**Kick-off: walking drink-can robot kit**

Our client, a science-toy brand, wants us to make a motorised kit under contract. A child of eight or over builds it around an empty drink can, learns how a motor, a drive and a circuit work, and keeps the result as a toy. Plan for 100,000 kits a year.

**What it does**
- It walks upright, rocking from side to side in clear steps. Laid on its back, it walks that way too.
- It has two arms and two eyes that are posed by hand and stay put.
- The mechanism and the wiring can be seen from outside.

**What it must fit**
- An empty can, 122 mm tall and 65.5 to 66.5 mm across. The can must not be crushed.
- One AA cell (IEC LR6, at most 14.5 x 50.5 mm), supplied by the user. It gives 1.5 V, and the toy draws about 0.3 W while running.

**Limits**
- At most 190 mm tall, standing, with the eyes as first set.
- At most 100 mm wide over the body, arms and eyes left out.
- At most 150 g with can and cell.
- It must not tip on a 10 degree slope at any point of its step.

**Loads of play**
- 30 N pressed down on the can.
- 10 N from a finger on any foot, or on whatever drives it along the floor.

**Building and safety**
- The child needs a screwdriver only: no soldering, no pot of glue.
- Parts that need a press or a soldering iron arrive already joined.
- It is used indoors on hard floors, and must meet EN 71 and EN IEC 62115. The battery opens only with a tool, and the fastener of its cover stays with the cover.
- A child can touch bare joints together, so a short circuit must be harmless.

Processes, materials and suppliers are open.

**Design reasoning**

**What the can dictates**

The can is the largest piece and the only one I can't change, so I start there. It is 66 mm across, give or take 0.5, with a thin wall. The brief allows 100 mm of width and 190 mm of height, so the drive has few places to go.

A motor on each flank would give the rocking directly. With 15 mm motors and 1.4 mm walls, that makes 66 + 2 x (15 + 2.8) = 101.6 mm before any clearance, which is too wide. A drive under the can needs room for a 19 mm gear and its cover, and lifts the can's foot from 5 to about 25 mm. Eyes that would reach 171 mm then reach 191. So the drive goes behind, on an upright spine that also carries the battery and the clamps.

**Holding a can that varies**

A plain ring bored for a 66.5 mm can leaves a 65.5 mm one loose by 1 mm. I use two split rings, 24 and 98 mm above the floor, each made of two identical halves. Four ribs touch the can at 45 degrees while the ears are still 1.2 mm apart. Closing the ears moves each half 0.6 mm, so each rib goes in 0.6 x cos 45 = 0.42 mm on a 66 mm can. That becomes 0.17 mm on the smallest and 0.67 mm on the largest. Then the ears meet and take all further pull, so a strong hand can't crush the can.

The can stands on a tongue of the spine. Its foot bears about 18.6 mm out, and the gussets end at 9.8 mm. There the tongue is 15.7 mm wide and 1.98 mm thick. Under 30 N the stress is 30 x 8.8 / (15.7 x 1.98² / 6) = 26 MPa, against a yield near 42 for transparent ABS.

**Steps, and the torque they cost**

Two cams on one axle, with opposed lobes, raise each side in turn. A disc of 17.5 mm radius set 3.5 mm off its axis would also rise from 14 to 21 mm, with less torque, but it sways smoothly. The brief wants steps. My cam is an egg: a 14 mm base circle and an 11.5 mm nose, 9.5 mm out. It stays at 14 mm for about 210 degrees of each turn, then lifts 7 mm. A skid under the front of the lower ring is the third foot.

With can and cell the toy weighs about 116 g, or 1.14 N. I estimate that seven tenths rests on the cams, so one cam carries about 0.4 N. As the flank comes down, the contact moves 9.2 mm off the axle: 0.4 x 9.2 = 3.7 mN m. Skid drag at a friction of 0.4 adds at most 0.14 N x 21 mm = 2.9. The peak stays below 7 mN m, and I put the average at 3.

A bought 130-size motor gives 1.2 mN m stalled, about 0.4 continuously, and 4,000 rpm free at 1.5 V. I allow 35% efficiency for a greased worm. At 20:1 the axle gets 2.8 mN m continuously, which is below the average need. At 36:1 it gets 5, and 15 stalled, at 111 rpm free. Spur gears would need two stages of 6:1 or three of 3.3:1, and extra shafts. One single-start worm and a 36-tooth gear of module 0.5 do it in a single mesh, 11.5 mm between centres.

The motor stands upright, shaft down. The worm is nylon and the gear acetal: nylon swells in damp air, so it goes to the smaller piece. The gear's teeth are straight, which keeps its mould simple but gives a small contact patch.

**An axle that a child can lay in**

The 2.5 mm steel axle runs directly in the plastic. It drops into open notches in the spine, and the cover closes over it. When the toy lies down, its weight pushes the axle toward the worm. The notch floors therefore stop it at exactly 11.5 mm, and all 0.25 mm of play lies on the far side.

A 10 N sideways knock on a lobe, 21 mm out, bends the axle with 210 N mm. That is 137 MPa on the full 2.5 mm, and at most 190 where flats thin its ends to 1.8 mm. Drawn low-carbon steel yields near 300 MPa, so it carries that. Gear and cams are pressed on at the factory. Flats at the axle's ends set the lobes opposed or in line.

**Walking on its back**

A long leg at the top of the spine reaches 73.5 mm behind the can's axis. The cams reach 77.5 to 84.5, and the gear hood stops at 75, so the cams and the leg meet the floor first. At the spine's top edge the leg is an 8 x 1.5 mm shelf on a 6 x 2 mm key, with a section modulus near 13 mm³. Ten newtons at 31 mm give 24 MPa. A sleeve round the screw boss takes the moment, so the screw does not take it alone.

**Battery and wiring**

The cell stands in a case screwed behind the spine. The lid hooks in at the top and has one necked screw. Its 2.3 mm thread is cut once through a 1.9 mm hole, and then the 1.6 mm neck runs free, so the screw stays with the lid.

The circuit is one loop, through a slide switch and a resettable fuse that holds 0.9 A. That is twice the motor's 0.45 A stall current, and the fuse limits a short. The child joins bare wire ends in two brass eyelets by pushing in a tapered cap. The motor's leads pass through holes in the spine, and slits in the case grip the battery's leads.

**Arms and eyes**

Bendy drinking straws can be posed by hand and are bought ready made. Each pushes onto a plug under an upper clamp bolt, which doubles as the shoulder. The stack is 11.9 mm with the ears open, just inside a 12 mm bolt. The nuts lie in hexagons, so one screwdriver is enough. The claws are open hooks and grip nothing. The eyes sit on coiled soft steel wire, 0.6 mm thick.

**Making it**

At 100,000 a year every plastic piece that isn't bought is injection moulded. Most are transparent ABS, and the terminal caps are PP. Most part on a rim or a middle plane. Only the long leg, the battery case and the worm need a slide. The axle is cold headed and knurled, the contacts are stamped from brass, and the eye wires are bent. Motor, switch, fuse, eyelets, straws, moving eyes and screws are bought.

**Order of building**

The factory presses the drive parts together, solders the motor's two leads to its tags, sets the eyelets, and solders and stakes the battery case. The child screws the rear half rings to the spine, then the battery case, and lays in motor and axle. Next come grease, cover, wire caps and long leg. The can, front half rings and arm plugs follow, then the short leg, the rest of the arms and the eyes, and last the cell and its lid. The rear ring screws end up under the motor and the battery case, so changing a rear half ring means stripping that area. Changing the can needs only the four clamp bolts out; the front halves and the arms come off with them.

**Check against the brief**

- Upright and lying walk, in steps: the geometry allows both; to be tested on hard floors, where the skid's friction of 0.4 is my assumption.
- Posed arms and eyes: to be tested. Near the ends of its swing a straw bends aside on the can.
- Visible mechanism and wiring: met, as the spine, drive cover, battery case and lid are all transparent.
- Cans of 65.5 to 66.5 mm, not crushed: to be tested at both ends. The largest, 208.9 mm round, just fills the closed rings' 209.0 mm of bore; on the smallest the grip is weakest.
- One AA cell, 0.3 W: met on the motor's rating, 1.5 V x 0.2 A. The largest cell, 14.5 x 50.5 mm, fits between walls 14.7 mm apart and leaves the spring 3.45 mm, more than its closed coils need. The lift peak exceeds the motor's continuous torque for part of each turn, so heating is to be tested.
- Height: met as set, about 171 mm against 190; an arm stretched straight up reaches about 215, which is 25 over. The brief makes an exception for the eyes' pose only, so I have to ask the client whether a raised arm counts. If it does, the arms must become that much shorter. That takes straws with a shorter bellows, as the plain ends can't spare 25 mm and still hold their plugs.
- Width: met, 88.6 mm over the clamp ears.
- Mass: met by estimate, 116 g of the 150 allowed.
- 10 degree slope: I estimate 12; to be tested.
- 30 N on the can: the tongue holds, at 26 MPa; the whole toy is to be tested.
- 10 N knocks: long leg 24 MPa, short leg about 11, axle at most 190. The cams' floor round the hub and the grip of their press fit are to be tested.
- Screwdriver only: met for tools, and the moving eyes are self-adhesive. The wire caps take an estimated 30 N to push in, which is to be tested with children.
- Pressed and soldered joints made beforehand: met by the factory's share of the building order.
- Battery opened by a tool, screw kept with the lid: met.
- Harmless short circuit, EN 71 and EN IEC 62115: not met yet; to be tested once the switch is changed. The switch is rated 0.5 A and carries more than that until the fuse trips, which is only sure at about twice its hold current, 2 x 0.9 = 1.8 A; a weaker short could heat the switch for as long as the cell lasts. Before release it must give way to a slide switch rated at least 2 A, and the battery case must be fitted to that switch, as its 6.1 mm bay only just takes the present one. The model doesn't have these changes yet: it still shows the 0.5 A switch and the 6.1 mm bay.
- 100,000 a year: the processes suit it; cost is not worked out here.

design.py (build123d, millimetres) builds the pieces and their assembly, and ends with product, the parts list, where each made piece names the folder of its shop programs. Its other words: bodies: what moves as one, the first standing still; joins: how the copies of a body hold; joints: a tree, each at 0 in the pose drawn; holds_by: the pair that keeps a setting, or hand, or load; flexible: thin and springy; rattles: tumbles in a closed room; stops: copies that meet at the end of a range; couples: gears, screws, belts and cables; rolls: how it runs on the floor; cables: drawn only; order: each copy with the way it comes from, and how far; show: about six seconds of the product at work; set: formed after fitting; along: threaded on before the wire is fixed; wobbles: wheels off centre; yearly: how many are made in a year; spec: the ratings, loads, sizes and flows of such a product; drives: what moves each axis; tools: tool points with their payload. Part 1 of 2:

FILE: design.py
"""Tin can robot: a motorised toy kit that clamps a drink can and waddles on two cams."""
import math

from build123d import *


# ---- Layout. The robot faces -x; heights are above the floor.
CAN_D, CAN_H, CAN_Z = 66, 122, 5  # standard drink can, 355 ml
CAN_WALL = 0.2
CAN_RIM_D, CAN_NECK_H, CAN_PANEL_DEPTH = 59, 13, 4
CAN_OPENING_ANGLE, CAN_BEAD_R, CAN_BEAD_ANGLE = 198, 19, 34
LOWER_RING_Z, UPPER_RING_Z = 24, 98
SPINE_X = 42.5  # the spine's front face
AXLE_Z = 14
CAM_ANGLE = 13  # the left lobe points forward, this much above level
LEFT_ARM_ANGLE, RIGHT_ARM_ANGLE = 41, 45  # below level

# ---- Moulding and screws
DRAFT, RIB_DRAFT = 1, 0.6
PLAY, FIT = 0.1, 0.3  # one moulding tolerance, and the play on the diameter of pegs and seats
PRESS = 0.04  # on the plain diameter; the knurls of axle and motor shaft stand 0.2 over it and are drawn plain
LEAD_IN, ROOT_R = 0.3, 0.4
SCREW_D, SCREW_L, SCREW_HEAD_D, SCREW_HEAD_H = 2.3, 6, 4.4, 1.9
SCREW_SEAT_T = SCREW_L - 2 * SCREW_D  # under a head, so that two diameters engage
PILOT_D, CLEAR_D, HEAD_BORE_D = 1.8, 2.5, 4.8  # for the 2.3 mm tapping screw
BOSS_D = 5.5
BOLT_D, BOLT_L, BOLT_HEAD_D, BOLT_HEAD_H = 2.5, 12, 5, 2.1  # ISO 7045 M2.5
NUT_AF, NUT_H = 5, 2  # ISO 4032 M2.5

# ---- Half ring
# A ring grips the can with four ribs only, and is drawn as they first touch. A few newtons on the bolts close the ears' gap, which springs
# the thin wall in under the ribs, on any can from 65.5 to 66.5. The ears are the stop: they meet and take all further pull before the bore crushes the can.
RING_BORE_R, RING_R, RING_H = CAN_D / 2 + 0.65, 37, 8
EAR_GAP, CAN_RIB_R, CAN_RIB_ANGLE = 1.2, 2.5, 45
RING_LIP_R, RING_GROOVE_R, RING_GROOVE_W = 36.1, 35.3, 3
EAR_Y, EAR_R, EAR_T, EAR_PAD_R, EAR_PAD_T, EAR_HOLE_D = 40, 4.3, 1.5, 3.9, 3.65, 2.9
NUT_TRAP_AF, NUT_TRAP_H = NUT_AF + 2 * PLAY, 1.2  # a hexagon sunk in each pad holds an ISO 4032 M2.5 nut
EAR_X = EAR_GAP / 2 + EAR_PAD_T - NUT_TRAP_H  # its floor
CROWN_TIP, PEG_SHOULDER, PEG_Y, PEG_D = SPINE_X - SCREW_SEAT_T, 37.5, 8.5, 2.5
RING_RIB_Y, RING_WINDOW_Y = 23, 27

# ---- Drive
MODULE, GEAR_TEETH, PRESSURE_ANGLE, WORM_PITCH_D = 0.5, 36, 20, 5
BACKLASH = 0.08  # off each of the two
GEAR_FACE, GEAR_HUB_D, GEAR_HUB_L = 3, 6.5, 8.6
GEAR_SEAT_D, GEAR_SEAT_L, GEAR_LIP_D = 3.5, 6, 2.9  # the gear passes the cams' knurls freely, and its lip stops on the seat
GEAR_STOP = -(GEAR_SEAT_L + PRESS) / 2
WORM_L, WORM_HUB_D, WORM_HUB_L, WORM_GAP, WORM_VENT_D = 10, 4.4, 2, 2.5, 1.2
WORM_LEAD = math.pi * MODULE
CENTRES = (MODULE * GEAR_TEETH + WORM_PITCH_D) / 2
AXLE_D, AXLE_L = 2.5, 66
AXLE_FLATS, AXLE_FLATS_L = 1.8, 4  # two flats at each end clock the cams, and end in their stop
AXLE_PROFILE = [(0, -AXLE_L / 2), (AXLE_D / 2 - LEAD_IN, -AXLE_L / 2), (AXLE_D / 2, LEAD_IN - AXLE_L / 2),
                (AXLE_D / 2, (AXLE_D - GEAR_SEAT_D - GEAR_SEAT_L) / 2), (GEAR_SEAT_D / 2, -GEAR_SEAT_L / 2)]
AXLE_PROFILE += [(r, -z) for r, z in reversed(AXLE_PROFILE)]
AXLE_SEAT_D, AXLE_LIP = AXLE_D + 0.25, 1.2
MOTOR_D, MOTOR_FLATS, MOTOR_L, MOTOR_CAP_L = 20, 15, 25, 5  # 130 frame
MOTOR_NOSE_D, MOTOR_NOSE_L, MOTOR_TAIL_D, MOTOR_TAIL_L = 6, 1.6, 10, 2
SHAFT_D, SHAFT_L = 2, 9.5
MOTOR_Z = 24  # its front face
MOTOR_TAG, MOTOR_TAG_Y, MOTOR_TAG_Z = (2.4, 1.6, 0.4), 4.5, 46.5
MOTOR_TAGS = [(-MOTOR_FLATS / 2, side * MOTOR_TAG_Y, MOTOR_Z - MOTOR_TAG_Z) for side in (-1, 1)]
CAM_BASE_R, CAM_NOSE_R, CAM_THROW, CAM_W, CAM_WALL = 14, 11.5, 9.5, 5, 1.6
CAM_HUB_D, CAM_HUB_L, CAM_MOUTH_L = 6.5, 7, 0.5

# ---- Spine, cover and battery case. Their x runs across, y up from the floor, z back from the spine's front face.
PLATE_T, WALL = 2, 1.4
SPINE_FOOT, SPINE_TOP, SPINE_W = 3, 122.5, 30
HOUSING_W, HOUSING_TOP = 43, 25
MOTOR_BACK = PLATE_T + MOTOR_FLATS / 2  # the motor's axis, and the cover's rim
AXLE_BACK = MOTOR_BACK + CENTRES
# Lying down, the toy's weight presses the axle toward the worm. The seats' floors stop it at the centre distance, and all their play lies behind it.
SEAT_BACK = AXLE_BACK + (AXLE_SEAT_D - AXLE_D) / 2
POCKET_HALF = MOTOR_D / 2 + 0.15
SADDLE_HALF = POCKET_HALF + WALL
SADDLE_FOOT, SADDLE_TOP = MOTOR_Z - PLAY - WALL, 44
THRUST_RIB_Y, THRUST_RIB_T = 9.5, 1.8
WELL_HALF, GABLE_T, GABLE_FOOT_W, GABLE_TOP_W = 4.5, 1.8, 14, 5
HOOD_HALF, HOOD_FOOT, HOOD_TOP, HOOD_BACK, HOOD_R = 6.2, 2.5, 27.5, 32.5, 10
TONGUE_W, TONGUE_L, SHELF_L = 16, 21.5, 4
GUSSET_Y, GUSSET_TOP, GUSSET_L = 4.5, 12.5, 10.5
WINDOW_AT, WINDOW_SIZE = (14, 13.5), (9.6, 12)
RIB_Y, RIB_T, RIB_FOOT, RIB_STEP, RIB_TOP, FRAME_Y, FRAME_H = 5.8, 1.2, 48, 68, 93, 8.5, 3
COVER_WINDOW_Z, COVER_WINDOW, GREASE_Z = 36, 8, 17
TOP_BOSS_Z, TOP_BOSS_H, EYE_BOSS_Y, EYE_LOBE_R = 117.5, 4.5, 18, 5
LEG_BOSS_D = 2 * SCREW_D
WIRE_PIP, WIRE_PIP_Z, WIRE_PIP_H, WIRE_SLOT = 1.1, 121, 1.3, 1
TERMINAL_Y, TERMINAL_Z, TERMINAL_D, TERMINAL_H, TERMINAL_LOBE_R = 17.5, 61.5, 7, 6, 6
LEAD_HOLE_Y, LEAD_HOLE = 10.9, 2.6
LEAD_D, LEAD_GRIP, GRIP_Z, GRIP_BACK = 1.2, 1, 68, 8.5  # slits in the battery case pinch its two leads
LUG_D, LUG_H, COVER_PEG_D, COVER_PEG_TOP = 7.6, 2, 5, 8.1
UPPER_LUG, LOWER_LUG = (15, 39), (10.3, 7.5)
COVER_SCREWS = [(side * y, z) for y, z in (UPPER_LUG, LOWER_LUG) for side in (-1, 1)]
CASE_SCREWS = [(-10, 73.5), (10, 115)]
RING_PAD_D, CASE_PAD_D, CASE_PAD_H, CASE_BOSS_D, CASE_BOSS_H = 8, 9.2, 1.6, 4.6, 5.5
SPIGOT_D, SPIGOT_H = 6.6, 1.5
CASE_W, CASE_FOOT, CASE_TOP, CASE_RIM, CASE_WALL = 28, 55.5, 121.5, 15.5, 1.3
LID_BACK, LID_FLAT_W = 20.5, 16
CASE_FLOOR = PLATE_T + CASE_WALL
LID_SCREW, LID_TAB_Y, LID_TAB_W = (-9.8, 68), 4.5, 4
LID_TAB_BACK, LID_TAB_T = 18.1, 1.2
# The lid's screw is captive, as EN IEC 62115 asks: its thread cuts once through the lid's hole, and its neck then runs free in it.
LID_SCREW_L, LID_THREAD_L, LID_NECK_D, LID_HOLE_D, SCREW_PITCH = 12, 5, 1.6, 1.9, 1
LID_SEAT = CASE_RIM + CASE_WALL
LID_WELL_W, LID_WELL_FLOOR, LID_PILOT_FLOOR = SCREW_D + FIT, CASE_RIM - LID_THREAD_L - 0.5, LID_SEAT - LID_SCREW_L - 0.8
CELL_D, CELL_L, CELL_BUTTON_D, CELL_BUTTON_L = 14.3, 50.3, 5.1, 1.2  # IEC LR6 (AA)
CELL_BACK = CASE_FLOOR + CELL_D / 2
PARTITION_Z, PARTITION_T, CRADLE = 63, 1.2, (78, 110)
CONTACT_W, CONTACT_T, CONTACT_HEAD, CONTACT_SLOT = 10, 0.4, 4.5, 1
DIMPLE_D, DIMPLE_H, SPRING_PIP_H = 2.2, 1.1, 0.8
KEEPER_LUG, SHOULDER_W = (1.1, 1.4, 1.6), 6.4
TAG_W, TAG_L, TAG_HOLE_D = 2.6, 2.8, 1.2
PLUS_Z, MINUS_Z = PARTITION_Z + PARTITION_T, CASE_TOP - CASE_WALL - 0.15  # the backs of the contacts
CELL_Z = PLUS_Z + CONTACT_T + DIMPLE_H
SPRING_D, SPRING_WIRE, SPRING_COILS, SPRING_FREE = 4.8, 0.45, 3, 6.5
SPRING_FITTED = round(MINUS_Z - CONTACT_T - CELL_Z - CELL_L, 2)
SWITCH_Z, SWITCH_BACK, SWITCH_TRAVEL = 59.9, 15, 3
SWITCH_PLATE, SWITCH_BODY, SWITCH_HOLES, SWITCH_KNOB, SWITCH_KNOB_H = (19.5, 5.7, 0.4), (10.6, 5.7, 5), 15, 3, 8  # SS12F15G8
SWITCH_PIN, SWITCH_PIN_L, STAKE_D, STAKE_HEAD_D, STAKE_HEAD_H = (0.5, 1.2), 4.5, 1.8, 3, 0.6
SOLDER_WINDOW = (10.6, 5.6)  # in the case's floor, under the switch's pins; the spine covers it
CONTACT_SIDE = [(CONTACT_W / 2 - 0.8, -CELL_D / 2), (CONTACT_W / 2, 0.8 - CELL_D / 2), (CONTACT_W / 2, CONTACT_HEAD)]
CONTACT_CORNER_R, TAG_HOLE, TAIL_R, TAIL_L, RELIEF_W = 0.4, (0, CONTACT_HEAD + TAG_L / 2), 0.4, 5.6, 0.8
TAIL_HOLE_D, PIN_THROUGH = 1.4, 0.5  # the switch's middle pin stands through the tail
SWITCH_PIN_TIP = SWITCH_BACK - SWITCH_BODY[2] - SWITCH_PIN_L
TAIL_Y = SWITCH_PIN_TIP + PIN_THROUGH + CONTACT_T - CELL_BACK + TAIL_R  # where the tail's bend begins
RELIEF_Y = TAIL_Y + 0.4
FUSE_Y, FUSE_Z, FUSE_BODY, FUSE_PITCH, FUSE_LEG_L = 10.6, 92, (3, 7.4, 8.5), 5.1, 1.8  # radial PTC, its legs cut short
EYELET_D, EYELET_BORE, EYELET_FLANGE_D, EYELET_T = 4, 3.4, 6.4, 0.3  # DIN 7340 A4
EYELET_GRIP, EYELET_ROLL_D = 7.2, 5.2
CAP_D, CAP_H, CAP_GAP, CAP_FLUTES, CAP_FLUTE_D, CAP_FLUTE_DEPTH = 7, 4.4, 1.3, 6, 2.4, 0.45
CAP_STEM_D, CAP_TIP_D, CAP_STEM_L, CAP_BORE_D = 3.3, 2.8, 6, 1.4  # a wedge of 0.3 to 0.1 for the leads' strands
CAP_RIBS, CAP_RIB_W, CAP_RIB_L, CAP_RIBS_D = 3, 0.6, 4, EYELET_BORE + 0.08  # about 15 N to push in, 30 N with the wires

# ---- Legs
LONG_LEG_W, LONG_LEG_L, LONG_LEG_H, LEG_T, FOOT_D, FOOT_Z = 8, 35.5, 14.7, 1.5, 5.6, 8
LEG_TAB_L, LEG_SLEEVE_D = 5, 6.8  # a sleeve stands on the spine round the boss, and takes the leg's moment; it is stouter than a bare boss
LEG_WEB_W, LEG_KEY_W, LEG_KEY_L, LEG_NOTCH = 4, 6, 3.5, 2  # a web ties the shelf to the sleeve, and a key lies in a notch of the spine
SHORT_LEG_W, SKID_R, SKID_FLOOR, SKID_LEDGE = 8.6, 1.6, 1.3, 0.7
SKID_TONGUE = 1.4  # reaches under the ring, so that the short leg can't turn
SKID_SOCKET, SKID_BACK, SKID_SHELF = CROWN_TIP - PEG_SHOULDER, 6, RING_H / 2 + 2 * PLAY

# ---- Arms. A route is a list of straight feeds, turns about the heading, and bends (angle, radius, pitch).
STRAW_D, STRAW_BORE, PLEAT_D, PLEAT_PITCH = 6, 5.6, 6.8, 1.1
STRAW_UPPER, STRAW_FORE = 19, 16.5
LEFT_BELLOWS = [("TURN", 67), ("BEND", 45, 9), ("FEED", 7), ("TURN", -70), ("BEND", 102, 13), ("FEED", 15.5)]
RIGHT_BELLOWS = [("TURN", -19), ("BEND", 120, 9), ("FEED", 28), ("TURN", 61), ("BEND", 40, 9)]
COLLAR_D, COLLAR_T, STEM_L, STEM_RIB = 7, 1.2, 10, 1.6
STEM_D, BARB_AT, BARB_L = STRAW_BORE + 2 * PLAY, 7.2, 1.3
PLUG_EYE_D, PLUG_EYE_T, PLUG_HOLE_D, PLUG_L = 6, 2.5, 2.8, 7.2
PLUG_HUB_D, PLUG_HUB_H = NUT_TRAP_AF - FIT, NUT_TRAP_H + PLAY  # bears on the floor of the ear's hexagon
LEFT_STRAW_GAP = 3  # the left straw stops this short of both collars
CLAW_D, CLAW_T, CLAW_CENTRE, CLAW_L, CLAW_JAW = 16.6, 4, 9.2, 15.9, 7.6
FLUTE_R, FLUTE_W, FLUTE_DEPTH, FLUTE_ANGLE = 5.7, 1.4, 0.8, 115
LEFT_CLAW_TWIST, RIGHT_CLAW_TWIST = -20, 105

# ---- Eyes
WIRE_D, LOOP_R, LOOP_ANGLE, COIL_R, COIL_PITCH, KINK_R, NECK_R = 0.6, 1.5, 300, 1.9, 2.7, 1.5, 10
LOOP = [("BEND", LOOP_ANGLE / 2, LOOP_R)] * 2
LOOP_START = Rot(0, 0, -LOOP_ANGLE) * Pos(0, -LOOP_R, 0)
LEFT_WIRE = [*LOOP, ("FEED", 5), ("TURN", -90), ("BEND", 55, 3), ("FEED", 7), ("BEND", 23, NECK_R), ("FEED", 13),
             ("TURN", 90), ("BEND", 2080, COIL_R, COIL_PITCH), ("TURN", 90), ("BEND", 82, KINK_R), ("FEED", 3.5), ("TURN", -99), ("BEND", 87, KINK_R), ("FEED", 5.5),
             ("TURN", 143), ("BEND", 83, KINK_R), ("FEED", 2.5), ("TURN", -82), *LOOP]
RIGHT_WIRE = [*LOOP, ("FEED", 7), ("TURN", -90), ("BEND", 90, NECK_R), ("FEED", 15), ("BEND", 2170, COIL_R, COIL_PITCH),
              ("TURN", 90), ("BEND", 118, KINK_R), ("FEED", 4), ("TURN", 178), ("BEND", 87, KINK_R), ("FEED", 3),
              ("TURN", -162), ("BEND", 60, KINK_R), ("FEED", 2.5), ("TURN", 90), *LOOP]
EYE_PLATE_D, EYE_PLATE_T, EYE_BOSS_H = 24, 1.2, 6
EYE_D, EYE_BACK_T, EYE_DOME_H, EYE_FILM, PUPIL_D, PUPIL_T = 20, 0.4, 3.2, 0.2, 12, 0.3

BASE = (Align.CENTER, Align.CENTER, Align.MIN)
HANG = (Align.CENTER, Align.CENTER, Align.MAX)


# ---------------------------------------------------------------- features
def drafted(sketch, z0, z1, angle=DRAFT, mode=Mode.ADD):
    """Extrudes a sketch from z0, where it has its size, to z1; it narrows by the draft."""
    neutral = Plane((0, 0, z0), z_dir=(0, 0, z1 - z0))
    prisms = [Solid.extrude(Pos(0, 0, z0) * face, (0, 0, z1 - z0)) for face in sketch.faces()]
    add([p.draft([f for f in p.faces() if f.bounding_box().size.Z > 1e-3], neutral, angle) for p in prisms], mode=mode)


def posts(spots, d, z0, z1, angle=DRAFT, mode=Mode.ADD):
    """Round bosses, d across at z0."""
    with BuildSketch(mode=Mode.PRIVATE) as rounds:
        with Locations(*spots):
            Circle(d / 2)
    drafted(rounds.sketch, z0, z1, angle, mode)


def blocks(spans, z0, z1, angle=DRAFT, mode=Mode.ADD):
    """Walls and ribs over the spans (x0, x1, y0, y1) at z0."""
    with BuildSketch(mode=Mode.PRIVATE) as plan:
        for x0, x1, y0, y1 in spans:
            with Locations(((x0 + x1) / 2, (y0 + y1) / 2)):
                Rectangle(abs(x1 - x0), abs(y1 - y0))
    drafted(plan.sketch, z0, z1, angle, mode)


def holes(spots, d, mouth, floor, lead_in=LEAD_IN, angle=0.0):
    """Cored holes from the face at mouth to floor, with a chamfered lead-in, and draft if an angle is given."""
    r, depth = d / 2, abs(floor - mouth)
    with BuildSketch(Plane.XZ, mode=Mode.PRIVATE) as profile:
        Polygon((0, 0), (r + lead_in, 0), *([(r, lead_in)] if lead_in else []), (r - depth * math.tan(math.radians(angle)), depth), (0, depth), align=None)
    pin = Solid.revolve(profile.sketch.face(), 360, Axis.Z)
    add([Plane((x, y, mouth), z_dir=(0, 0, floor - mouth)) * pin for x, y in spots], mode=Mode.SUBTRACT)


def pilots(spots, mouth, floor):
    """Holes in which the tapping screws cut their threads."""
    holes(spots, PILOT_D, mouth, floor, angle=RIB_DRAFT)


def feet(part, z, *diameters):
    """The circles in which bosses of these diameters stand on the face at z."""
    rounds = part.edges().filter_by(GeomType.CIRCLE).filter_by_position(Axis.Z, z - 0.01, z + 0.01)
    return [e for e in rounds if e.is_closed and any(abs(2 * e.radius - d) < 0.01 for d in diameters)]


def prism(plane, points, reach, mode=Mode.ADD):
    """A polygon on a plane, extruded to both sides."""
    with BuildSketch(plane, mode=Mode.PRIVATE) as profile:
        Polygon(*points, align=None)
    extrude(profile.sketch, reach, both=True, mode=mode)


def turned(points, mode=Mode.ADD):
    """A polygon of (radius, z), revolved about z."""
    with BuildSketch(Plane.XZ, mode=Mode.PRIVATE) as profile:
        Polygon(*points, align=None)
    revolve(profile.sketch, Axis.Z, mode=mode)


def pair(x, y):
    return [(-x, y), (x, y)]


def pair_of_spans(x0, x1, y0, y1):
    return [(-x1, -x0, y0, y1), (x0, x1, y0, y1)]


def symmetric(half):
    """The closed outline of which the right half is given."""
    return [*half, *[(-x, y) for x, y in reversed(half) if x]]


def follow(frame, route):
    """The frame at the end of a route: x along it, y to the side that it bends to."""
    for word, size, *arc in route:
        if word == "FEED":
            step = Pos(size, 0, 0)
        elif word == "TURN":
            step = Rot(size, 0, 0)
        else:
            radius, pitch = (*arc, 0)[:2]
            step = Pos(0, radius, pitch * size / 360) * Rot(0, 0, size) * Pos(0, -radius, 0)
        frame = frame * step
    return frame


# ---------------------------------------------------------------- chassis
def gable(play):
    """The outline, in height and depth, of the walls that carry the axle beside the gear."""
    return [(AXLE_Z - GABLE_FOOT_W / 2 - play, MOTOR_BACK), (AXLE_Z - GABLE_TOP_W / 2 - play, SEAT_BACK),
            (AXLE_Z + GABLE_TOP_W / 2 + play, SEAT_BACK), (AXLE_Z + GABLE_FOOT_W / 2 + play, MOTOR_BACK)]


def make_spine():
    half, rim = HOUSING_W / 2, MOTOR_BACK - 2 * PLAY
    ring_screws = [(0, LOWER_RING_Z), (0, UPPER_RING_Z)]
    ring_sockets = pair(PEG_Y, LOWER_RING_Z) + pair(PEG_Y, UPPER_RING_Z)
    leg_boss, eye_bosses = [(0, TOP_BOSS_Z)], pair(EYE_BOSS_Y, TOP_BOSS_Z)
    terminals = pair(TERMINAL_Y, TERMINAL_Z)
    with BuildPart() as housing:  # top and outer walls of the drive housing, notched for the axle
        blocks(pair_of_spans(SADDLE_HALF, half, HOUSING_TOP - 1.7, HOUSING_TOP)
               + pair_of_spans(half - 1.8, half, SPINE_FOOT, HOUSING_TOP), PLATE_T, SEAT_BACK + AXLE_LIP, RIB_DRAFT)
        prism(Plane.YZ, [(SPINE_FOOT, 0), (SPINE_FOOT, SEAT_BACK - 6.5), (AXLE_Z - 3.2, SEAT_BACK + AXLE_LIP), (AXLE_Z + 3.2, SEAT_BACK + AXLE_LIP),
                         (AXLE_Z + 5, SEAT_BACK - 0.8), (HOUSING_TOP, SEAT_BACK - 0.8), (HOUSING_TOP, 0)], half + 1, Mode.INTERSECT)
    with BuildPart() as well:  # the gear well's walls
        blocks(pair_of_spans(WELL_HALF, WELL_HALF + GABLE_T, SPINE_FOOT, SADDLE_FOOT + 1), PLATE_T, SEAT_BACK - 2 * PLAY, RIB_DRAFT)
        prism(Plane.YZ, [(SPINE_FOOT, 0), (SPINE_FOOT, MOTOR_BACK), *gable(0), (MOTOR_Z, MOTOR_BACK), (MOTOR_Z, 0)], half, Mode.INTERSECT)
    with BuildPart() as gussets:  # behind the can's foot
        blocks(pair_of_spans(GUSSET_Y - WALL / 2, GUSSET_Y + WALL / 2, SPINE_FOOT + 1, GUSSET_TOP + 1), 0, -GUSSET_L - 1, RIB_DRAFT)
        prism(Plane.YZ, [(SPINE_FOOT, 0), (GUSSET_TOP, 0), (CAN_Z - 0.5, -GUSSET_L), (SPINE_FOOT, -GUSSET_L)], half, Mode.INTERSECT)
    with BuildPart() as shelf:  # the can stands on its tongue
        blocks([(-half, half, SPINE_FOOT, CAN_Z + 0.15)], 0, -TONGUE_L, 0.5)
        with BuildSketch(Plane.XZ) as plan:
            Polygon(*symmetric([(half, 0), (half, -SHELF_L), (TONGUE_W / 2, -SHELF_L), (TONGUE_W / 2 - 0.5, -TONGUE_L)]), align=None)
            fillet(plan.vertices().group_by(Axis.Y)[0], 6.5)
            fillet([v for v in plan.vertices() if abs(abs(v.X) - TONGUE_W / 2) < 1e-3], 6)
            fillet([v for v in plan.vertices() if abs(v.X) > half - 1e-3 and v.Y < -1], 2)
        extrude(amount=10, both=True, mode=Mode.INTERSECT)
    with BuildPart() as spine:
        with BuildSketch():
            Polygon(*symmetric([(half, SPINE_FOOT), (half, HOUSING_TOP), (SADDLE_HALF, HOUSING_TOP), (SADDLE_HALF, UPPER_LUG[1] - 2),
                                (UPPER_LUG[0], UPPER_LUG[1] + 3), (TERMINAL_Y, TERMINAL_Z - 4), (SPINE_W / 2, TERMINAL_Z), (SPINE_W / 2, TOP_BOSS_Z)]), align=None)
            SlotCenterPoint((0, TOP_BOSS_Z), (EYE_BOSS_Y, TOP_BOSS_Z), 2 * EYE_LOBE_R)
            with Locations(*terminals):
                Circle(TERMINAL_LOBE_R)
            with Locations(*pair(*UPPER_LUG)):
                Circle(LUG_D / 2)
            with Locations((0, SPINE_TOP)):
                Rectangle(LEG_KEY_W + FIT, 2 * LEG_NOTCH, mode=Mode.SUBTRACT)
        extrude(amount=PLATE_T)
        with BuildSketch():  # windows of the housing
            with Locations(*pair(*WINDOW_AT)):
                RectangleRounded(*WINDOW_SIZE, 0.6)
            with Locations(*pair(*LOWER_LUG)):
                Circle(LUG_D / 2, mode=Mode.SUBTRACT)
        extrude(amount=PLATE_T, mode=Mode.SUBTRACT)
        add([housing.part, well.part, gussets.part, shelf.part])
        # motor pocket: side walls, and blades beside the nose and behind the end cap
        blocks(pair_of_spans(POCKET_HALF, SADDLE_HALF, SADDLE_FOOT, UPPER_LUG[1] - LUG_D / 2 - 0.2)
               + pair_of_spans(MOTOR_NOSE_D / 2 + PLAY, SADDLE_HALF, SADDLE_FOOT, MOTOR_Z - PLAY), PLATE_T, rim, RIB_DRAFT)
        blocks(pair_of_spans(POCKET_HALF + 0.5, SADDLE_HALF + 1, HOUSING_TOP - 1.7, HOUSING_TOP), PLATE_T, rim, RIB_DRAFT)
        blocks(pair_of_spans(MOTOR_TAIL_D / 2 + PLAY, THRUST_RIB_Y, MOTOR_Z + MOTOR_L + PLAY, MOTOR_Z + MOTOR_L + PLAY + THRUST_RIB_T), PLATE_T, rim - 1, RIB_DRAFT)
        # axle seats, which widen from the axis to a lead-in
        seat, flare = AXLE_SEAT_D / 2, AXLE_SEAT_D / 2 + PLAY / 2
        with BuildSketch(Plane.YZ):
            with Locations((AXLE_Z, SEAT_BACK)):
                Circle(seat)
                Polygon(*symmetric([(seat, 0), (flare, AXLE_LIP - LEAD_IN), (flare + 2 * LEAD_IN, AXLE_LIP + LEAD_IN)]), align=None)
        extrude(amount=half + 1, both=True, mode=Mode.SUBTRACT)
        # stiffening ribs on the can's side, and the frame round the motor's lead holes
        with BuildSketch(mode=Mode.PRIVATE) as rib:
            with Locations((0, (RIB_FOOT + RIB_TOP) / 2)):
                RectangleRounded(2 * RIB_Y, RIB_TOP - RIB_FOOT, 3)
            offset(amount=-RIB_T, mode=Mode.SUBTRACT)
        drafted(rib.sketch, 0, -RIB_T)
        blocks(pair_of_spans(RIB_Y - RIB_T, RIB_Y, MOTOR_TAG_Z + 3, RIB_STEP) + pair_of_spans(FRAME_Y - WALL, FRAME_Y, LOWER_RING_Z + 2, MOTOR_TAG_Z)
               + [(-FRAME_Y, FRAME_Y, MOTOR_TAG_Z - 3.3, MOTOR_TAG_Z + 3.6)], 0, -FRAME_H)
        cell_height = (MOTOR_TAG_Z - 2.1, MOTOR_TAG_Z + 2.1)
        blocks([(-1.3, 1.3, *cell_height), *pair_of_spans(MOTOR_TAG_Y - 2, MOTOR_TAG_Y + 2.2, *cell_height)], -FRAME_H, 0, mode=Mode.SUBTRACT)
        with BuildSketch():  # square holes for the leads
            with Locations(*pair(MOTOR_TAG_Y, MOTOR_TAG_Z)):
                Rectangle(3.4, 3.4)
            with Locations(*pair(LEAD_HOLE_Y, TERMINAL_Z)):
                Rectangle(LEAD_HOLE, LEAD_HOLE)
        extrude(amount=PLATE_T, mode=Mode.SUBTRACT)
        # ring mounts: a sunk screw between two sockets
        posts(ring_screws, RING_PAD_D, 0, CROWN_TIP - SPINE_X)
        posts(ring_screws, HEAD_BORE_D + PLAY, PLATE_T, 0, mode=Mode.SUBTRACT)
        holes(ring_screws, CLEAR_D, 0, CROWN_TIP - SPINE_X, 0)
        posts(ring_sockets, BOSS_D, 0, PEG_SHOULDER - SPINE_X)
        holes(ring_sockets, PEG_D + FIT, PEG_SHOULDER - SPINE_X, -0.5, angle=RIB_DRAFT)
        # bosses for the long leg and the eye wires
        posts(leg_boss, LEG_BOSS_D, 0, -TOP_BOSS_H)
        pilots(leg_boss, -TOP_BOSS_H, 0.8)
        posts(eye_bosses, BOSS_D, 0, -TOP_BOSS_H)
        pilots(eye_bosses, PLATE_T, -TOP_BOSS_H)
        # two pips behind each eye lobe, for a wire that leaves upward
        for x0 in (EYE_BOSS_Y - LOOP_R + WIRE_SLOT / 2, EYE_BOSS_Y - LOOP_R - WIRE_SLOT / 2 - WIRE_PIP):
            blocks(pair_of_spans(x0, x0 + WIRE_PIP, WIRE_PIP_Z, WIRE_PIP_Z + WIRE_PIP), PLATE_T, PLATE_T + WIRE_PIP_H)
        # sockets for the battery case's spigots
        posts(CASE_SCREWS, CASE_PAD_D, 0, -CASE_PAD_H)
        posts(CASE_SCREWS, CASE_BOSS_D, -CASE_PAD_H, -CASE_BOSS_H)
        posts(CASE_SCREWS, SPIGOT_D + FIT, PLATE_T, PLATE_T - SPIGOT_H, mode=Mode.SUBTRACT)
        pilots(CASE_SCREWS, PLATE_T - SPIGOT_H, -CASE_BOSS_H)
        # terminal bosses, with a recess behind for the eyelet's rolled end
        posts(terminals, TERMINAL_D, 0, -TERMINAL_H)
        holes(terminals, EYELET_D + FIT, -TERMINAL_H, 0, angle=RIB_DRAFT)
        holes(terminals, EYELET_D + PLAY, 0, PLATE_T, 0)
        posts(terminals, EYELET_ROLL_D + 2 * FIT, PLATE_T, EYELET_GRIP - TERMINAL_H, mode=Mode.SUBTRACT)
        # pegs for the cover
        posts(COVER_SCREWS, COVER_PEG_D, PLATE_T, COVER_PEG_TOP)
        pilots(COVER_SCREWS, COVER_PEG_TOP, PLATE_T)
        fillet(feet(spine, 0, BOSS_D, TERMINAL_D, RING_PAD_D) + feet(spine, -CASE_PAD_H, CASE_BOSS_D), ROOT_R)
        fillet(feet(spine, 0, LEG_BOSS_D), LEAD_IN)
    return spine.part


def hood(wall=0.0):
    """The body of the cover's arch over the gear; with a wall, the room inside it."""
    with BuildPart(mode=Mode.PRIVATE) as body:
        with BuildSketch(Plane.YZ) as profile:
            Polygon((HOOD_FOOT + wall, MOTOR_BACK), (HOOD_TOP - wall, MOTOR_BACK),
                    (HOOD_TOP - wall - 0.3, HOOD_BACK - wall), (HOOD_FOOT + wall + 0.3, HOOD_BACK - wall), align=None)
            fillet(profile.vertices().group_by(Axis.Y)[-1], HOOD_R - wall)
        extrude(amount=HOOD_HALF, both=True)
        blocks([(wall - HOOD_HALF, HOOD_HALF - wall, 0, 2 * HOOD_TOP)], MOTOR_BACK, HOOD_BACK + 1, mode=Mode.INTERSECT)
        sides = body.faces().sort_by(Axis.X)
        fillet([e for side in (sides[0], sides[-1]) for e in side.edges() if e.center().Z > MOTOR_BACK + 0.1], ROOT_R if wall else 1)
    return body.part


def saddle(wall=0.0):
    """The body of the cover's saddle over the motor; with a wall, the room inside it, open at the top."""
    half, back = SADDLE_HALF - wall, MOTOR_BACK + MOTOR_FLATS / 2 + PLAY + WALL - wall
    with BuildPart(mode=Mode.PRIVATE) as body:
        blocks([(-half, half, SADDLE_FOOT + wall, SADDLE_TOP + 40 * wall)], MOTOR_BACK, back)
        prism(Plane.XZ, symmetric([(half + 1, 0), (half + 1, back - 6.5 + wall * 0.65), (half - 3.9 + wall * 0.5, back)]), 120, Mode.INTERSECT)
    return body.part


def arch():
    """The opening in the hood's sides, which closes on the spine's gables and the axle."""
    with BuildPart(mode=Mode.PRIVATE) as opening:
        with BuildSketch(Plane.YZ):
            Polygon(*gable(2 * PLAY)[::-1], align=None)
            with Locations((AXLE_Z, SEAT_BACK)):
                Circle(AXLE_SEAT_D / 2)
        extrude(amount=HOOD_HALF, both=True)
        add(hood(), mode=Mode.INTERSECT)
    return opening.part


def make_drive_cover():
    top = MOTOR_BACK + LUG_H
    with BuildPart() as wings:  # brace the lower lugs against the hood
        blocks([(-LOWER_LUG[0], LOWER_LUG[0], HOOD_FOOT, HOOD_FOOT + WALL)], MOTOR_BACK, MOTOR_BACK + 9)
        prism(Plane.XZ, symmetric([(LOWER_LUG[0], MOTOR_BACK), (LOWER_LUG[0] - 0.2, top), (HOOD_HALF - 1, MOTOR_BACK + 9)]), 10, Mode.INTERSECT)
    with BuildPart() as cover:
        add([hood(), saddle(), wings.part])
        blocks(pair_of_spans(HOOD_HALF - 1, LOWER_LUG[0], HOOD_FOOT, AXLE_Z - GABLE_FOOT_W / 2 - FIT), MOTOR_BACK, top)
        posts(COVER_SCREWS, LUG_D, MOTOR_BACK, top)
        posts(COVER_SCREWS, LUG_D, MOTOR_BACK, PLATE_T + 2 * PLAY)
        for room in (hood(WALL), saddle(WALL), arch()):
            add(room, mode=Mode.SUBTRACT)
        posts(COVER_SCREWS, COVER_PEG_D + FIT, PLATE_T, COVER_PEG_TOP, mode=Mode.SUBTRACT)
        posts(COVER_SCREWS, HEAD_BORE_D + PLAY, top, MOTOR_BACK, mode=Mode.SUBTRACT)
        holes(COVER_SCREWS, CLEAR_D, MOTOR_BACK, COVER_PEG_TOP, 0)
        holes([(0, GREASE_Z)], 2, HOOD_BACK, HOOD_BACK - 3, 0)  # grease hole
        with BuildSketch(Plane.XY.offset(MOTOR_BACK)):  # the motor's cooling window
            with Locations((0, COVER_WINDOW_Z)):
                RectangleRounded(COVER_WINDOW, COVER_WINDOW, 1)
        extrude(amount=MOTOR_FLATS, mode=Mode.SUBTRACT)
    return cover.part


def ring_bore():
    """The can's room in a half ring, with the groove that evens its wall."""
    with BuildPart(mode=Mode.PRIVATE) as bore:
        with BuildSketch():
            Polygon((0, -5 * RING_H), (RING_BORE_R, -5 * RING_H), (RING_BORE_R, -RING_GROOVE_W / 2), (RING_GROOVE_R, -0.9),
                    (RING_GROOVE_R, 0.9), (RING_BORE_R, RING_GROOVE_W / 2), (RING_BORE_R, 5 * RING_H), (0, 5 * RING_H), align=None)
        revolve(axis=Axis.Y)
    return bore.part


def make_half_ring():
    """The can's axis is y; the crown points to z."""
    face, h = EAR_GAP / 2, RING_H / 2
    pegs, ears = pair(PEG_Y, 0), pair(EAR_Y, 0)
    with BuildPart() as ribs:
        blocks(pair_of_spans(RING_RIB_Y - 0.7, RING_RIB_Y + 0.7, 0.7 - h, h - 0.7), 24, 31)
        Cylinder(RING_R + 0.4, RING_H, rotation=(90, 0, 0), mode=Mode.INTERSECT)
    with BuildPart() as ring:
        with BuildSketch():
            Polygon((RING_BORE_R, -h), (RING_LIP_R, 0.4 - h), (RING_LIP_R, -2.4), (RING_R, -1.9),
                    (RING_R, 1.9), (RING_LIP_R, 2.4), (RING_LIP_R, h - 0.4), (RING_BORE_R, h), align=None)
        revolve(axis=Axis.Y)
        split(bisect_by=Plane.XY.offset(face))
        for radius, thick in ((EAR_R, EAR_T), (EAR_PAD_R, EAR_PAD_T)):  # ear, and the pad under the bolt
            with BuildSketch(mode=Mode.PRIVATE) as ear:
                SlotCenterToCenter(2 * EAR_Y, 2 * radius)
                Rectangle(2 * RING_BORE_R + 2, 2 * RING_H, mode=Mode.SUBTRACT)
            drafted(ear.sketch, face, face + thick)
        add(ribs.part)
        posts([(0, 0)], BOSS_D + 0.2, RING_BORE_R, CROWN_TIP)
        blocks(pair_of_spans(PEG_Y - 0.7, PEG_Y + 0.7, 0.6 - h, h - 0.6) + pair_of_spans(PEG_Y - 2.7, PEG_Y + 2.7, -0.7, 0.7), RING_BORE_R, PEG_SHOULDER)
        posts(pegs, PEG_D + 0.1, RING_BORE_R + 1, CROWN_TIP)
        chamfer(ring.edges().group_by(Axis.Z)[-1], LEAD_IN)
        add(ring_bore(), mode=Mode.SUBTRACT)
        for land in (RING_GROOVE_W / 2, LEAD_IN - h):  # the ribs that grip the can
            with BuildSketch(Plane.XZ.offset(land)):
                with PolarLocations(CAN_D / 2 + CAN_RIB_R, 2, 90 - CAN_RIB_ANGLE, 4 * CAN_RIB_ANGLE):
                    Circle(CAN_RIB_R)
                Circle(RING_BORE_R + PLAY, mode=Mode.INTERSECT)
            extrude(amount=h - LEAD_IN - RING_GROOVE_W / 2)
        blocks(pair_of_spans(RING_WINDOW_Y - 1.7, RING_WINDOW_Y + 1.7, -1, 1), 30, 18, RIB_DRAFT, Mode.SUBTRACT)
        pilots([(0, 0)], CROWN_TIP, RING_BORE_R)
        with BuildSketch(mode=Mode.PRIVATE) as traps:  # open at the ear's tip, where the nut's flat shows
            with Locations(*ears):
                RegularPolygon(NUT_TRAP_AF / 2, 6, major_radius=False, rotation=90)
            with Locations(*pair(EAR_Y + EAR_R, 0)):
                Rectangle(2 * EAR_R, NUT_AF / 2)
        drafted(traps.sketch, EAR_X, face + EAR_PAD_T, -DRAFT, Mode.SUBTRACT)
        holes(ears, EAR_HOLE_D, EAR_X, face)
    return ring.part


def make_short_leg():
    """z points forward from the tip of the ring's boss; y is up."""
    half, front, under, tip = SHORT_LEG_W / 2, SKID_FLOOR + 1.2, -SKID_SHELF - LEG_T, SKID_R - LOWER_RING_Z
    ledge = half + SKID_LEDGE
    with BuildPart() as web:
        blocks([(-0.8, 0.8, tip, under + 0.5)], -SKID_BACK, front)
        prism(Plane.YZ, [(tip, -SKID_BACK), (under + 0.5, -SKID_BACK), (under + 0.5, front - 0.2), (under, front - 0.2), (tip, 2.5 - SKID_BACK)], 1, Mode.INTERSECT)
    with BuildPart() as leg:
        with BuildSketch(mode=Mode.PRIVATE) as head:
            Circle(half)
            Rectangle(2 * half, -under, align=(Align.CENTER, Align.MAX))
        drafted(head.sketch, -SKID_SOCKET, front)
        blocks([(-ledge, ledge, under, -SKID_SHELF)], -SKID_SOCKET, front + SKID_LEDGE)
        with BuildSketch(Plane.XY.offset(-SKID_BACK - SKID_TONGUE)):
            with Locations((0, under)):
                Rectangle(2 * ledge, LEG_T, align=(Align.CENTER, Align.MIN))
        extrude(amount=SKID_BACK + SKID_TONGUE - SKID_SOCKET)
        with BuildSketch(Plane.XY.offset(-SKID_BACK)):
            Polygon((ledge, under), (-ledge, under), (-SKID_R + PLAY, tip), (SKID_R - PLAY, tip), align=None)
        extrude(amount=LEG_T)
        posts([(0, tip)], 2 * SKID_R, -SKID_BACK, 2.8 - SKID_BACK)
        fillet(leg.edges().filter_by(GeomType.CIRCLE).filter_by_position(Axis.Z, 2.7 - SKID_BACK, 2.9 - SKID_BACK), 1)
        add(web.part)
        posts([(0, 0)], BOSS_D + FIT, -SKID_SOCKET, 0, mode=Mode.SUBTRACT)
        posts([(0, 0)], HEAD_BORE_D + PLAY, front, SKID_FLOOR, mode=Mode.SUBTRACT)
        holes([(0, 0)], CLEAR_D, SKID_FLOOR, 0, 0)
    return leg.part


def long_leg_core(reach=0.0):
    """The screw hole and the sleeve's bore, along x; it runs on by reach beyond the sleeve's mouth."""
    bore, hole = LEG_BOSS_D / 2 + PLAY, CLEAR_D / 2
    floor = bore - TOP_BOSS_H * math.tan(math.radians(DRAFT))
    with BuildPart(mode=Mode.PRIVATE) as core:
        with BuildSketch():
            Polygon((-SCREW_SEAT_T, 0), (TOP_BOSS_H + reach, 0), *([(TOP_BOSS_H + reach, bore + LEAD_IN)] if reach else []), (TOP_BOSS_H, bore + LEAD_IN),
                    (TOP_BOSS_H - LEAD_IN, bore), (0, floor), (0, hole), (-SCREW_SEAT_T, hole), align=None)
        revolve(axis=Axis.X)
    return core.part


def make_long_leg():
    """x points back from the face of the spine's boss; y is up."""
    half, shelf, back = LONG_LEG_W / 2, SPINE_TOP - TOP_BOSS_Z, TOP_BOSS_H + PLATE_T
    neck = LONG_LEG_L - 3.6
    with BuildSketch() as bracket:
        Polygon((-SCREW_SEAT_T, -LEG_TAB_L - 1), (0, -LEG_TAB_L - 1), (0, shelf), (back, shelf), (back, LONG_LEG_H),
                (back - LEG_T, LONG_LEG_H), (back - LEG_T, shelf + LEG_T), (-SCREW_SEAT_T, shelf + LEG_T), align=None)
        fillet([v for v in bracket.vertices() if abs(v.X - back + LEG_T) + abs(v.Y - shelf - LEG_T) < 1e-3], 1)
    with BuildSketch() as flange:
        Polygon((back - 1, shelf), (back, shelf), (neck + 1, FOOT_Z - 0.8), (neck + 1, FOOT_Z + 0.7), (back - 1, shelf + LEG_T), align=None)
    with BuildSketch() as web:
        Polygon((back - 1, shelf + 1), (neck + 1, FOOT_Z), (neck + 1, FOOT_Z + 1.4), (back - 1, LONG_LEG_H - 0.3), align=None)
    with BuildPart() as leg:
        drafted(flange.sketch, 0, half)
        prism(Plane.XZ, [(0, 0), (neck + 2, 0), (neck + 2, 1.4), (back, half), (0, half)], 20, Mode.INTERSECT)
        drafted(bracket.sketch, 0, half)
        extrude(web.sketch, 0.7)
        blocks([(back - LEG_KEY_L, back, shelf - LEG_NOTCH, shelf + 1)], 0, LEG_KEY_W / 2)
        blocks([(-1, TOP_BOSS_H, 0, shelf + 1)], 0, LEG_WEB_W / 2)
        mirror(about=Plane.XY)
        with BuildSketch(Plane.YZ):  # the tab's round end
            with Locations((half - LEG_TAB_L, 0)):
                Rectangle(2 * LONG_LEG_W, 2 * LONG_LEG_W, align=(Align.MAX, Align.CENTER))
                Circle(half, mode=Mode.SUBTRACT)
        extrude(amount=2, both=True, mode=Mode.SUBTRACT)
        with BuildSketch(Plane.YZ.offset(-1)):
            Circle(LEG_SLEEVE_D / 2)
        extrude(amount=TOP_BOSS_H + 1)
        with BuildSketch(Plane.XY.shift_origin((neck, FOOT_Z, 0))) as foot:
            Rectangle(LONG_LEG_L - neck, FOOT_D / 2, align=Align.MIN)
            fillet(foot.vertices().group_by(Axis.X)[-1].sort_by(Axis.Y)[-1], 2.4)
        revolve(axis=Axis((0, FOOT_Z, 0), (1, 0, 0)))
        add(long_leg_core(), mode=Mode.SUBTRACT)
    return leg.part


# ---------------------------------------------------------------- drive
def make_axle():
    """Knurled on the gear's seat and behind the flats, which face x."""
    with BuildPart() as axle:
        turned(AXLE_PROFILE)
        with GridLocations(AXLE_FLATS + AXLE_D, 0, 2, 1):
            with Locations(*[(0, 0, side * (AXLE_L - AXLE_FLATS_L) / 2) for side in (-1, 1)]):
                Box(AXLE_D, AXLE_D, AXLE_FLATS_L, mode=Mode.SUBTRACT)
    return axle.part


def make_cam():
    """The outer face lies on z = 0, the lobe points to x."""
    with BuildPart() as cam:
        for wall, floor, mode in ((0, 0, Mode.ADD), (CAM_WALL, CAM_WALL, Mode.SUBTRACT)):
            base, nose = CAM_BASE_R - wall, CAM_NOSE_R - wall
            flank = Vector(1, 0).rotate(Axis.Z, math.degrees(math.acos((base - nose) / CAM_THROW)))
            a, b = flank * base, flank * nose + Vector(CAM_THROW, 0)
            with BuildSketch(mode=Mode.PRIVATE) as egg:
                with BuildLine():
                    ThreePointArc(a, (-base, 0), (a.X, -a.Y))
                    Line((a.X, -a.Y), (b.X, -b.Y))
                    ThreePointArc((b.X, -b.Y), (CAM_THROW + nose, 0), b)
                    Line(b, a)
                make_face()
            drafted(egg.sketch, CAM_W, floor, mode=mode)
            fillet(cam.edges().filter_by_position(Axis.Z, floor - 0.01, floor + 0.01), 0.5 if wall else 0.8)
        posts([(0, 0)], CAM_HUB_D, CAM_WALL, CAM_HUB_L)
        fillet(feet(cam, CAM_WALL, CAM_HUB_D), ROOT_R)
        holes([(0, 0)], AXLE_D - PRESS, CAM_HUB_L, AXLE_FLATS_L)
        with BuildSketch():  # on the axle's flats the lobe points one way or the other
            Circle((AXLE_D - PRESS) / 2)
            Rectangle(AXLE_FLATS + PLAY, AXLE_D, mode=Mode.INTERSECT)
        extrude(amount=AXLE_FLATS_L, mode=Mode.SUBTRACT)
        holes([(0, 0)], AXLE_D - PRESS, 0, CAM_MOUTH_L, 0)
    return cam.part


def make_gear():
    """A straight involute wheel; a gap lies on x."""
    pitch_r, alpha = MODULE * GEAR_TEETH / 2, math.radians(PRESSURE_ANGLE)
    base_r, root_r, tip_r = pitch_r * math.cos(alpha), pitch_r - 1.25 * MODULE, pitch_r + MODULE

    def flank(r, side):
        roll = math.acos(min(base_r / r, 1))
        half = (WORM_LEAD / 2 - BACKLASH) / (2 * pitch_r) + math.tan(alpha) - alpha - math.tan(roll) + roll
        return r * math.cos(half), side * r * math.sin(half)

    with BuildSketch() as tooth:
        with BuildLine():
            for side in (-1, 1):
                ThreePointArc(flank(root_r - 0.05, side), flank(pitch_r, side), flank(tip_r, side))
            for r in (root_r - 0.05, tip_r):
                Line(flank(r, -1), flank(r, 1))
        make_face()
    with BuildPart() as gear:
        with BuildSketch():
            Circle(root_r)
            with PolarLocations(0, GEAR_TEETH, start_angle=180 / GEAR_TEETH):
                add(tooth.sketch)
        extrude(amount=GEAR_FACE / 2, both=True)
        for side in (-1, 1):
            posts([(0, 0)], GEAR_HUB_D, side * GEAR_FACE / 2, side * GEAR_HUB_L / 2)
            fillet(feet(gear, side * GEAR_FACE / 2, GEAR_HUB_D), 0.7)
        holes([(0, 0)], GEAR_SEAT_D - PRESS, GEAR_HUB_L / 2, GEAR_STOP)
        holes([(0, 0)], GEAR_LIP_D, GEAR_STOP, -GEAR_HUB_L / 2, (GEAR_SEAT_D - PRESS - GEAR_LIP_D) / 2)
    return gear.part


def make_worm():
    """Single start, right-handed; z runs from the hub's end to the tip, and a crest lies on x at the axle's height."""
    tip_r, root_r, length = WORM_PITCH_D / 2 + MODULE, WORM_PITCH_D / 2 - 1.25 * MODULE, WORM_HUB_L + WORM_L
    first = MOTOR_Z - WORM_GAP - AXLE_Z - 7.5 * WORM_LEAD

    def half_gap(r):
        return WORM_LEAD / 4 + BACKLASH / 2 + (r - WORM_PITCH_D / 2) * math.tan(math.radians(PRESSURE_ANGLE))

    with BuildPart() as groove:
        with BuildSketch(Plane.XZ):
            Polygon(*[(r, side * half_gap(r)) for r, side in ((root_r, -1), (tip_r + 0.1, -1), (tip_r + 0.1, 1), (root_r, 1))], align=None)
        sweep(path=Edge.make_helix(WORM_LEAD, WORM_LEAD, WORM_PITCH_D / 2), is_frenet=True)
    with BuildPart() as worm:
        turned([(0, WORM_HUB_L), (root_r + 0.3, WORM_HUB_L), (tip_r, WORM_HUB_L + 0.6), (tip_r, length - 0.6), (root_r + 0.3, length), (0, length)])
        for turn in range(3, 12):
            add(Pos(0, 0, first + turn * WORM_LEAD) * groove.part, mode=Mode.SUBTRACT)
        Cylinder(WORM_HUB_D / 2, WORM_HUB_L, align=BASE)
        holes([(0, 0)], SHAFT_D - PRESS, 0, SHAFT_L - WORM_GAP)  # the shaft's end stops on its floor
        holes([(0, 0)], WORM_VENT_D, SHAFT_L - WORM_GAP, length, 0, RIB_DRAFT)
    return worm.part


def motor_body(z0, z1, wall=0.0, mode=Mode.ADD):
    with BuildSketch(Plane.XY.offset(z0), mode=Mode.PRIVATE) as section:
        Circle(MOTOR_D / 2 - wall)
        Rectangle(MOTOR_FLATS - 2 * wall, MOTOR_D, mode=Mode.INTERSECT)
    extrude(section.sketch, z1 - z0, mode=mode)


def make_motor_case():
    """The shaft points to z from the front face. Steel shell with its two ferrite magnets."""
    with BuildPart() as case:
        motor_body(MOTOR_CAP_L - MOTOR_L, 0)
        fillet(case.edges().group_by(Axis.Z)[-1], 0.8)
        Cylinder(MOTOR_NOSE_D / 2, MOTOR_NOSE_L, align=BASE)
        motor_body(MOTOR_CAP_L - MOTOR_L, -0.6, 0.6, Mode.SUBTRACT)
        with BuildSketch(Plane.XY.offset(-16)):
            Circle(MOTOR_D / 2 - 0.5)
            Circle(6.7, mode=Mode.SUBTRACT)
            Rectangle(11, MOTOR_D, mode=Mode.INTERSECT)
        extrude(amount=13)
        holes([(0, 0)], SHAFT_D + 0.06, MOTOR_NOSE_L, -1, 0)
    return case.part


def make_motor_end_cap():
    """It carries the brushes, the rear bearing and the two solder tags."""
    with BuildPart() as cap:
        motor_body(-MOTOR_L, MOTOR_CAP_L - MOTOR_L)
        fillet(cap.edges().group_by(Axis.Z)[0], 2.4)
        with Locations((0, 0, -MOTOR_L)):
            Cylinder(MOTOR_TAIL_D / 2, MOTOR_TAIL_L, align=HANG)
        motor_body(1.5 - MOTOR_L, MOTOR_CAP_L - MOTOR_L, 1.5, Mode.SUBTRACT)
        with Locations(*MOTOR_TAGS):
            Box(*MOTOR_TAG, mode=Mode.SUBTRACT)
        holes([(0, 0)], SHAFT_D + 0.06, -MOTOR_L - MOTOR_TAIL_L, 0, 0)
    return cap.part


def make_motor_tag():
    with BuildPart() as tag:
        Box(*MOTOR_TAG)
    return tag.part

def make_motor_rotor():
    """Shaft, three-pole armature, commutator and thrust sleeves."""
    with BuildPart() as rotor:
        turned([(0, -MOTOR_L - MOTOR_TAIL_L), (SHAFT_D / 2, -MOTOR_L - MOTOR_TAIL_L), (SHAFT_D / 2, 1.6 - MOTOR_L), (2, 1.6 - MOTOR_L), (2, -17), (4.5, -17),
                (4.5, -2.5), (1.6, -2.5), (1.6, -0.7), (SHAFT_D / 2, -0.7), (SHAFT_D / 2, SHAFT_L - 0.2), (SHAFT_D / 2 - 0.2, SHAFT_L), (0, SHAFT_L)])
        with BuildSketch(Plane.XY.offset(-14)):
            Circle(6.3)
            with PolarLocations(6, 3):
                Rectangle(4, 1.6, mode=Mode.SUBTRACT)
        extrude(amount=9)
    return rotor.part


# ---------------------------------------------------------------- battery case and terminals
def roof(wall=0.0):
    """The lid's section; with a wall, that of the room under it."""
    half = CASE_W / 2 - wall
    return symmetric([(half, CASE_RIM), (half - 0.02, CASE_RIM + 0.8 - 0.45 * wall), (LID_FLAT_W / 2 - 0.32 * wall, LID_BACK - wall)])


def case_room():
    with BuildPart(mode=Mode.PRIVATE) as room:
        blocks([(CASE_WALL - CASE_W / 2, CASE_W / 2 - CASE_WALL, CASE_FOOT + CASE_WALL, CASE_TOP - CASE_WALL)], CASE_RIM, CASE_FLOOR, RIB_DRAFT)
        posts(CASE_SCREWS, HEAD_BORE_D, CASE_FLOOR, CASE_FLOOR - SPIGOT_H)
    return room.part


def tab_slots(reach):
    """The slots in the case's top wall that the lid's tabs hook into."""
    with BuildPart(mode=Mode.PRIVATE) as slots:
        with Locations(*[(x, y, LID_TAB_BACK - FIT / 2) for x, y in pair(LID_TAB_Y, CASE_TOP - CASE_WALL)]):
            Box(LID_TAB_W + 2 * FIT, reach, LID_TAB_T + FIT, align=(Align.CENTER, Align.MIN, Align.MIN))
    return slots.part


def solder_window():
    """The iron reaches the switch's pins through the floor; the red lead is then drawn into a slit in the case's foot."""
    y, (wide, high) = -SWITCH_TRAVEL, SOLDER_WINDOW
    with BuildPart(mode=Mode.PRIVATE) as window:
        blocks([(y - LEAD_D / 2, y + LEAD_D / 2, CASE_FOOT - 1, CASE_FOOT + CASE_WALL + 1)], PLATE_T, SWITCH_PIN_TIP + LEAD_GRIP, 1.5)
        blocks([(-wide / 2, wide / 2, SWITCH_Z - high / 2, SWITCH_Z + high / 2)], PLATE_T, CASE_FLOOR)
    return window.part


def make_battery_case(staked=True):
    half, slot = CASE_W / 2, CONTACT_W / 2 + PLAY
    switch_pegs, peg_top = pair(SWITCH_HOLES / 2, SWITCH_Z), SWITCH_BACK + SWITCH_PLATE[2]
    with BuildPart() as end_wall:
        blocks([(-half, half, CASE_TOP - CASE_WALL, CASE_TOP)], CASE_RIM, LID_BACK, RIB_DRAFT)
        prism(Plane.XZ, roof(), 2 * CASE_TOP, Mode.INTERSECT)
    with BuildPart() as case:
        blocks([(-half, half, CASE_FOOT, CASE_TOP)], CASE_RIM, PLATE_T, RIB_DRAFT)
        fillet(case.edges().group_by(Axis.Z)[0], 0.5)
        posts(CASE_SCREWS, SPIGOT_D, PLATE_T, PLATE_T - SPIGOT_H)
        add(end_wall.part)
        add(case_room(), mode=Mode.SUBTRACT)
        # partition, and the walls that keep the cell straight
        blocks([(x0, x1, PARTITION_Z - 0.1, PLUS_Z) for x0, x1 in ((0.5 - half, -1.6), (1.6, 6.4))], CASE_FLOOR, CASE_RIM - 1, 0.5)
        blocks(pair_of_spans(CELL_D / 2 + 0.2, CELL_D / 2 + 1.5, *CRADLE), CASE_FLOOR, CELL_BACK + 1, RIB_DRAFT)
        # slotted keepers for the contacts; only the cell's button reaches between the lower pair
        for back, way in ((PLUS_Z, 1), (MINUS_Z, -1)):
            lip = back + way * CONTACT_SLOT
            blocks(pair_of_spans(slot, slot + 1.3, back - way * 0.5, lip + way * 1.1) + pair_of_spans(3.7, slot + 1.3, lip, lip + way * 1.1), CASE_FLOOR, CELL_BACK, 0.5)
        # lugs on the upper keepers, heat-staked over the minus contact's shoulders
        wide, long, high = KEEPER_LUG
        spread = 2 if staked else 1
        blocks(pair_of_spans(slot + PLAY + wide - spread * wide, slot + PLAY + wide, MINUS_Z - long, MINUS_Z + 0.5), CELL_BACK, CELL_BACK + high / spread)
        # a slit rib that grips the black lead
        blocks([(CELL_D / 2 + 0.5, half - 0.5, GRIP_Z - RIB_T / 2, GRIP_Z + RIB_T / 2)], CASE_FLOOR, GRIP_BACK + 2, RIB_DRAFT)
        blocks([(LEAD_HOLE_Y - LEAD_D / 2, LEAD_HOLE_Y + LEAD_D / 2, GRIP_Z - 1, GRIP_Z + 1)], GRIP_BACK + 2, GRIP_BACK - LEAD_GRIP,
               math.degrees(math.atan((LEAD_D - LEAD_GRIP) / 4)), Mode.SUBTRACT)
        # the lid's screw boss; the undone thread hangs in its well, which is open for the lid's slide
        posts([LID_SCREW], 4.8, CASE_FLOOR, CASE_RIM, RIB_DRAFT)
        blocks([(0.5 - half, LID_SCREW[0], LID_SCREW[1] - 1.5, LID_SCREW[1] + 1.5)], CASE_FLOOR, CASE_RIM, RIB_DRAFT)
        with BuildSketch(mode=Mode.PRIVATE) as well:
            with Locations((LID_SCREW[0], LID_SCREW[1] - 1)):
                SlotCenterToCenter(2, LID_WELL_W, rotation=90)
        drafted(well.sketch, LID_WELL_FLOOR, CASE_RIM, -RIB_DRAFT, Mode.SUBTRACT)
        pilots([LID_SCREW], LID_WELL_FLOOR, LID_PILOT_FLOOR)
        posts([LID_SCREW], 2.4, PLATE_T, LID_PILOT_FLOOR, RIB_DRAFT, Mode.SUBTRACT)
        # posts for the switch; their pegs are heat-staked over its plate
        posts(switch_pegs, 3.1, CASE_FLOOR, SWITCH_BACK, 0.5)
        with Locations(*[(x, y, SWITCH_BACK) for x, y in switch_pegs]):
            Cylinder(STAKE_D / 2, SWITCH_PLATE[2] + (0 if staked else STAKE_HEAD_H * (STAKE_HEAD_D / STAKE_D) ** 2), align=BASE)
        if staked:
            with Locations(*[(x, y, peg_top) for x, y in switch_pegs]):
                Cylinder(STAKE_HEAD_D / 2, STAKE_HEAD_H, align=BASE)
        holes(CASE_SCREWS, CLEAR_D, CASE_FLOOR - SPIGOT_H, PLATE_T - SPIGOT_H, 0)
        # ways out for the leads
        with BuildSketch(Plane.XY.offset(PLATE_T)):
            with Locations((LEAD_HOLE_Y, TERMINAL_Z)):
                Rectangle(LEAD_HOLE, LEAD_HOLE)
        extrude(amount=CASE_WALL, mode=Mode.SUBTRACT)
        add(solder_window(), mode=Mode.SUBTRACT)
        add(tab_slots(2), mode=Mode.SUBTRACT)
    return case.part


def lid_room(top):
    with BuildPart(mode=Mode.PRIVATE) as room:
        blocks([(-CASE_W, CASE_W, CASE_FOOT + CASE_WALL, top)], CASE_RIM, LID_BACK)
        prism(Plane.XZ, roof(CASE_WALL), 2 * top, Mode.INTERSECT)
    return room.part
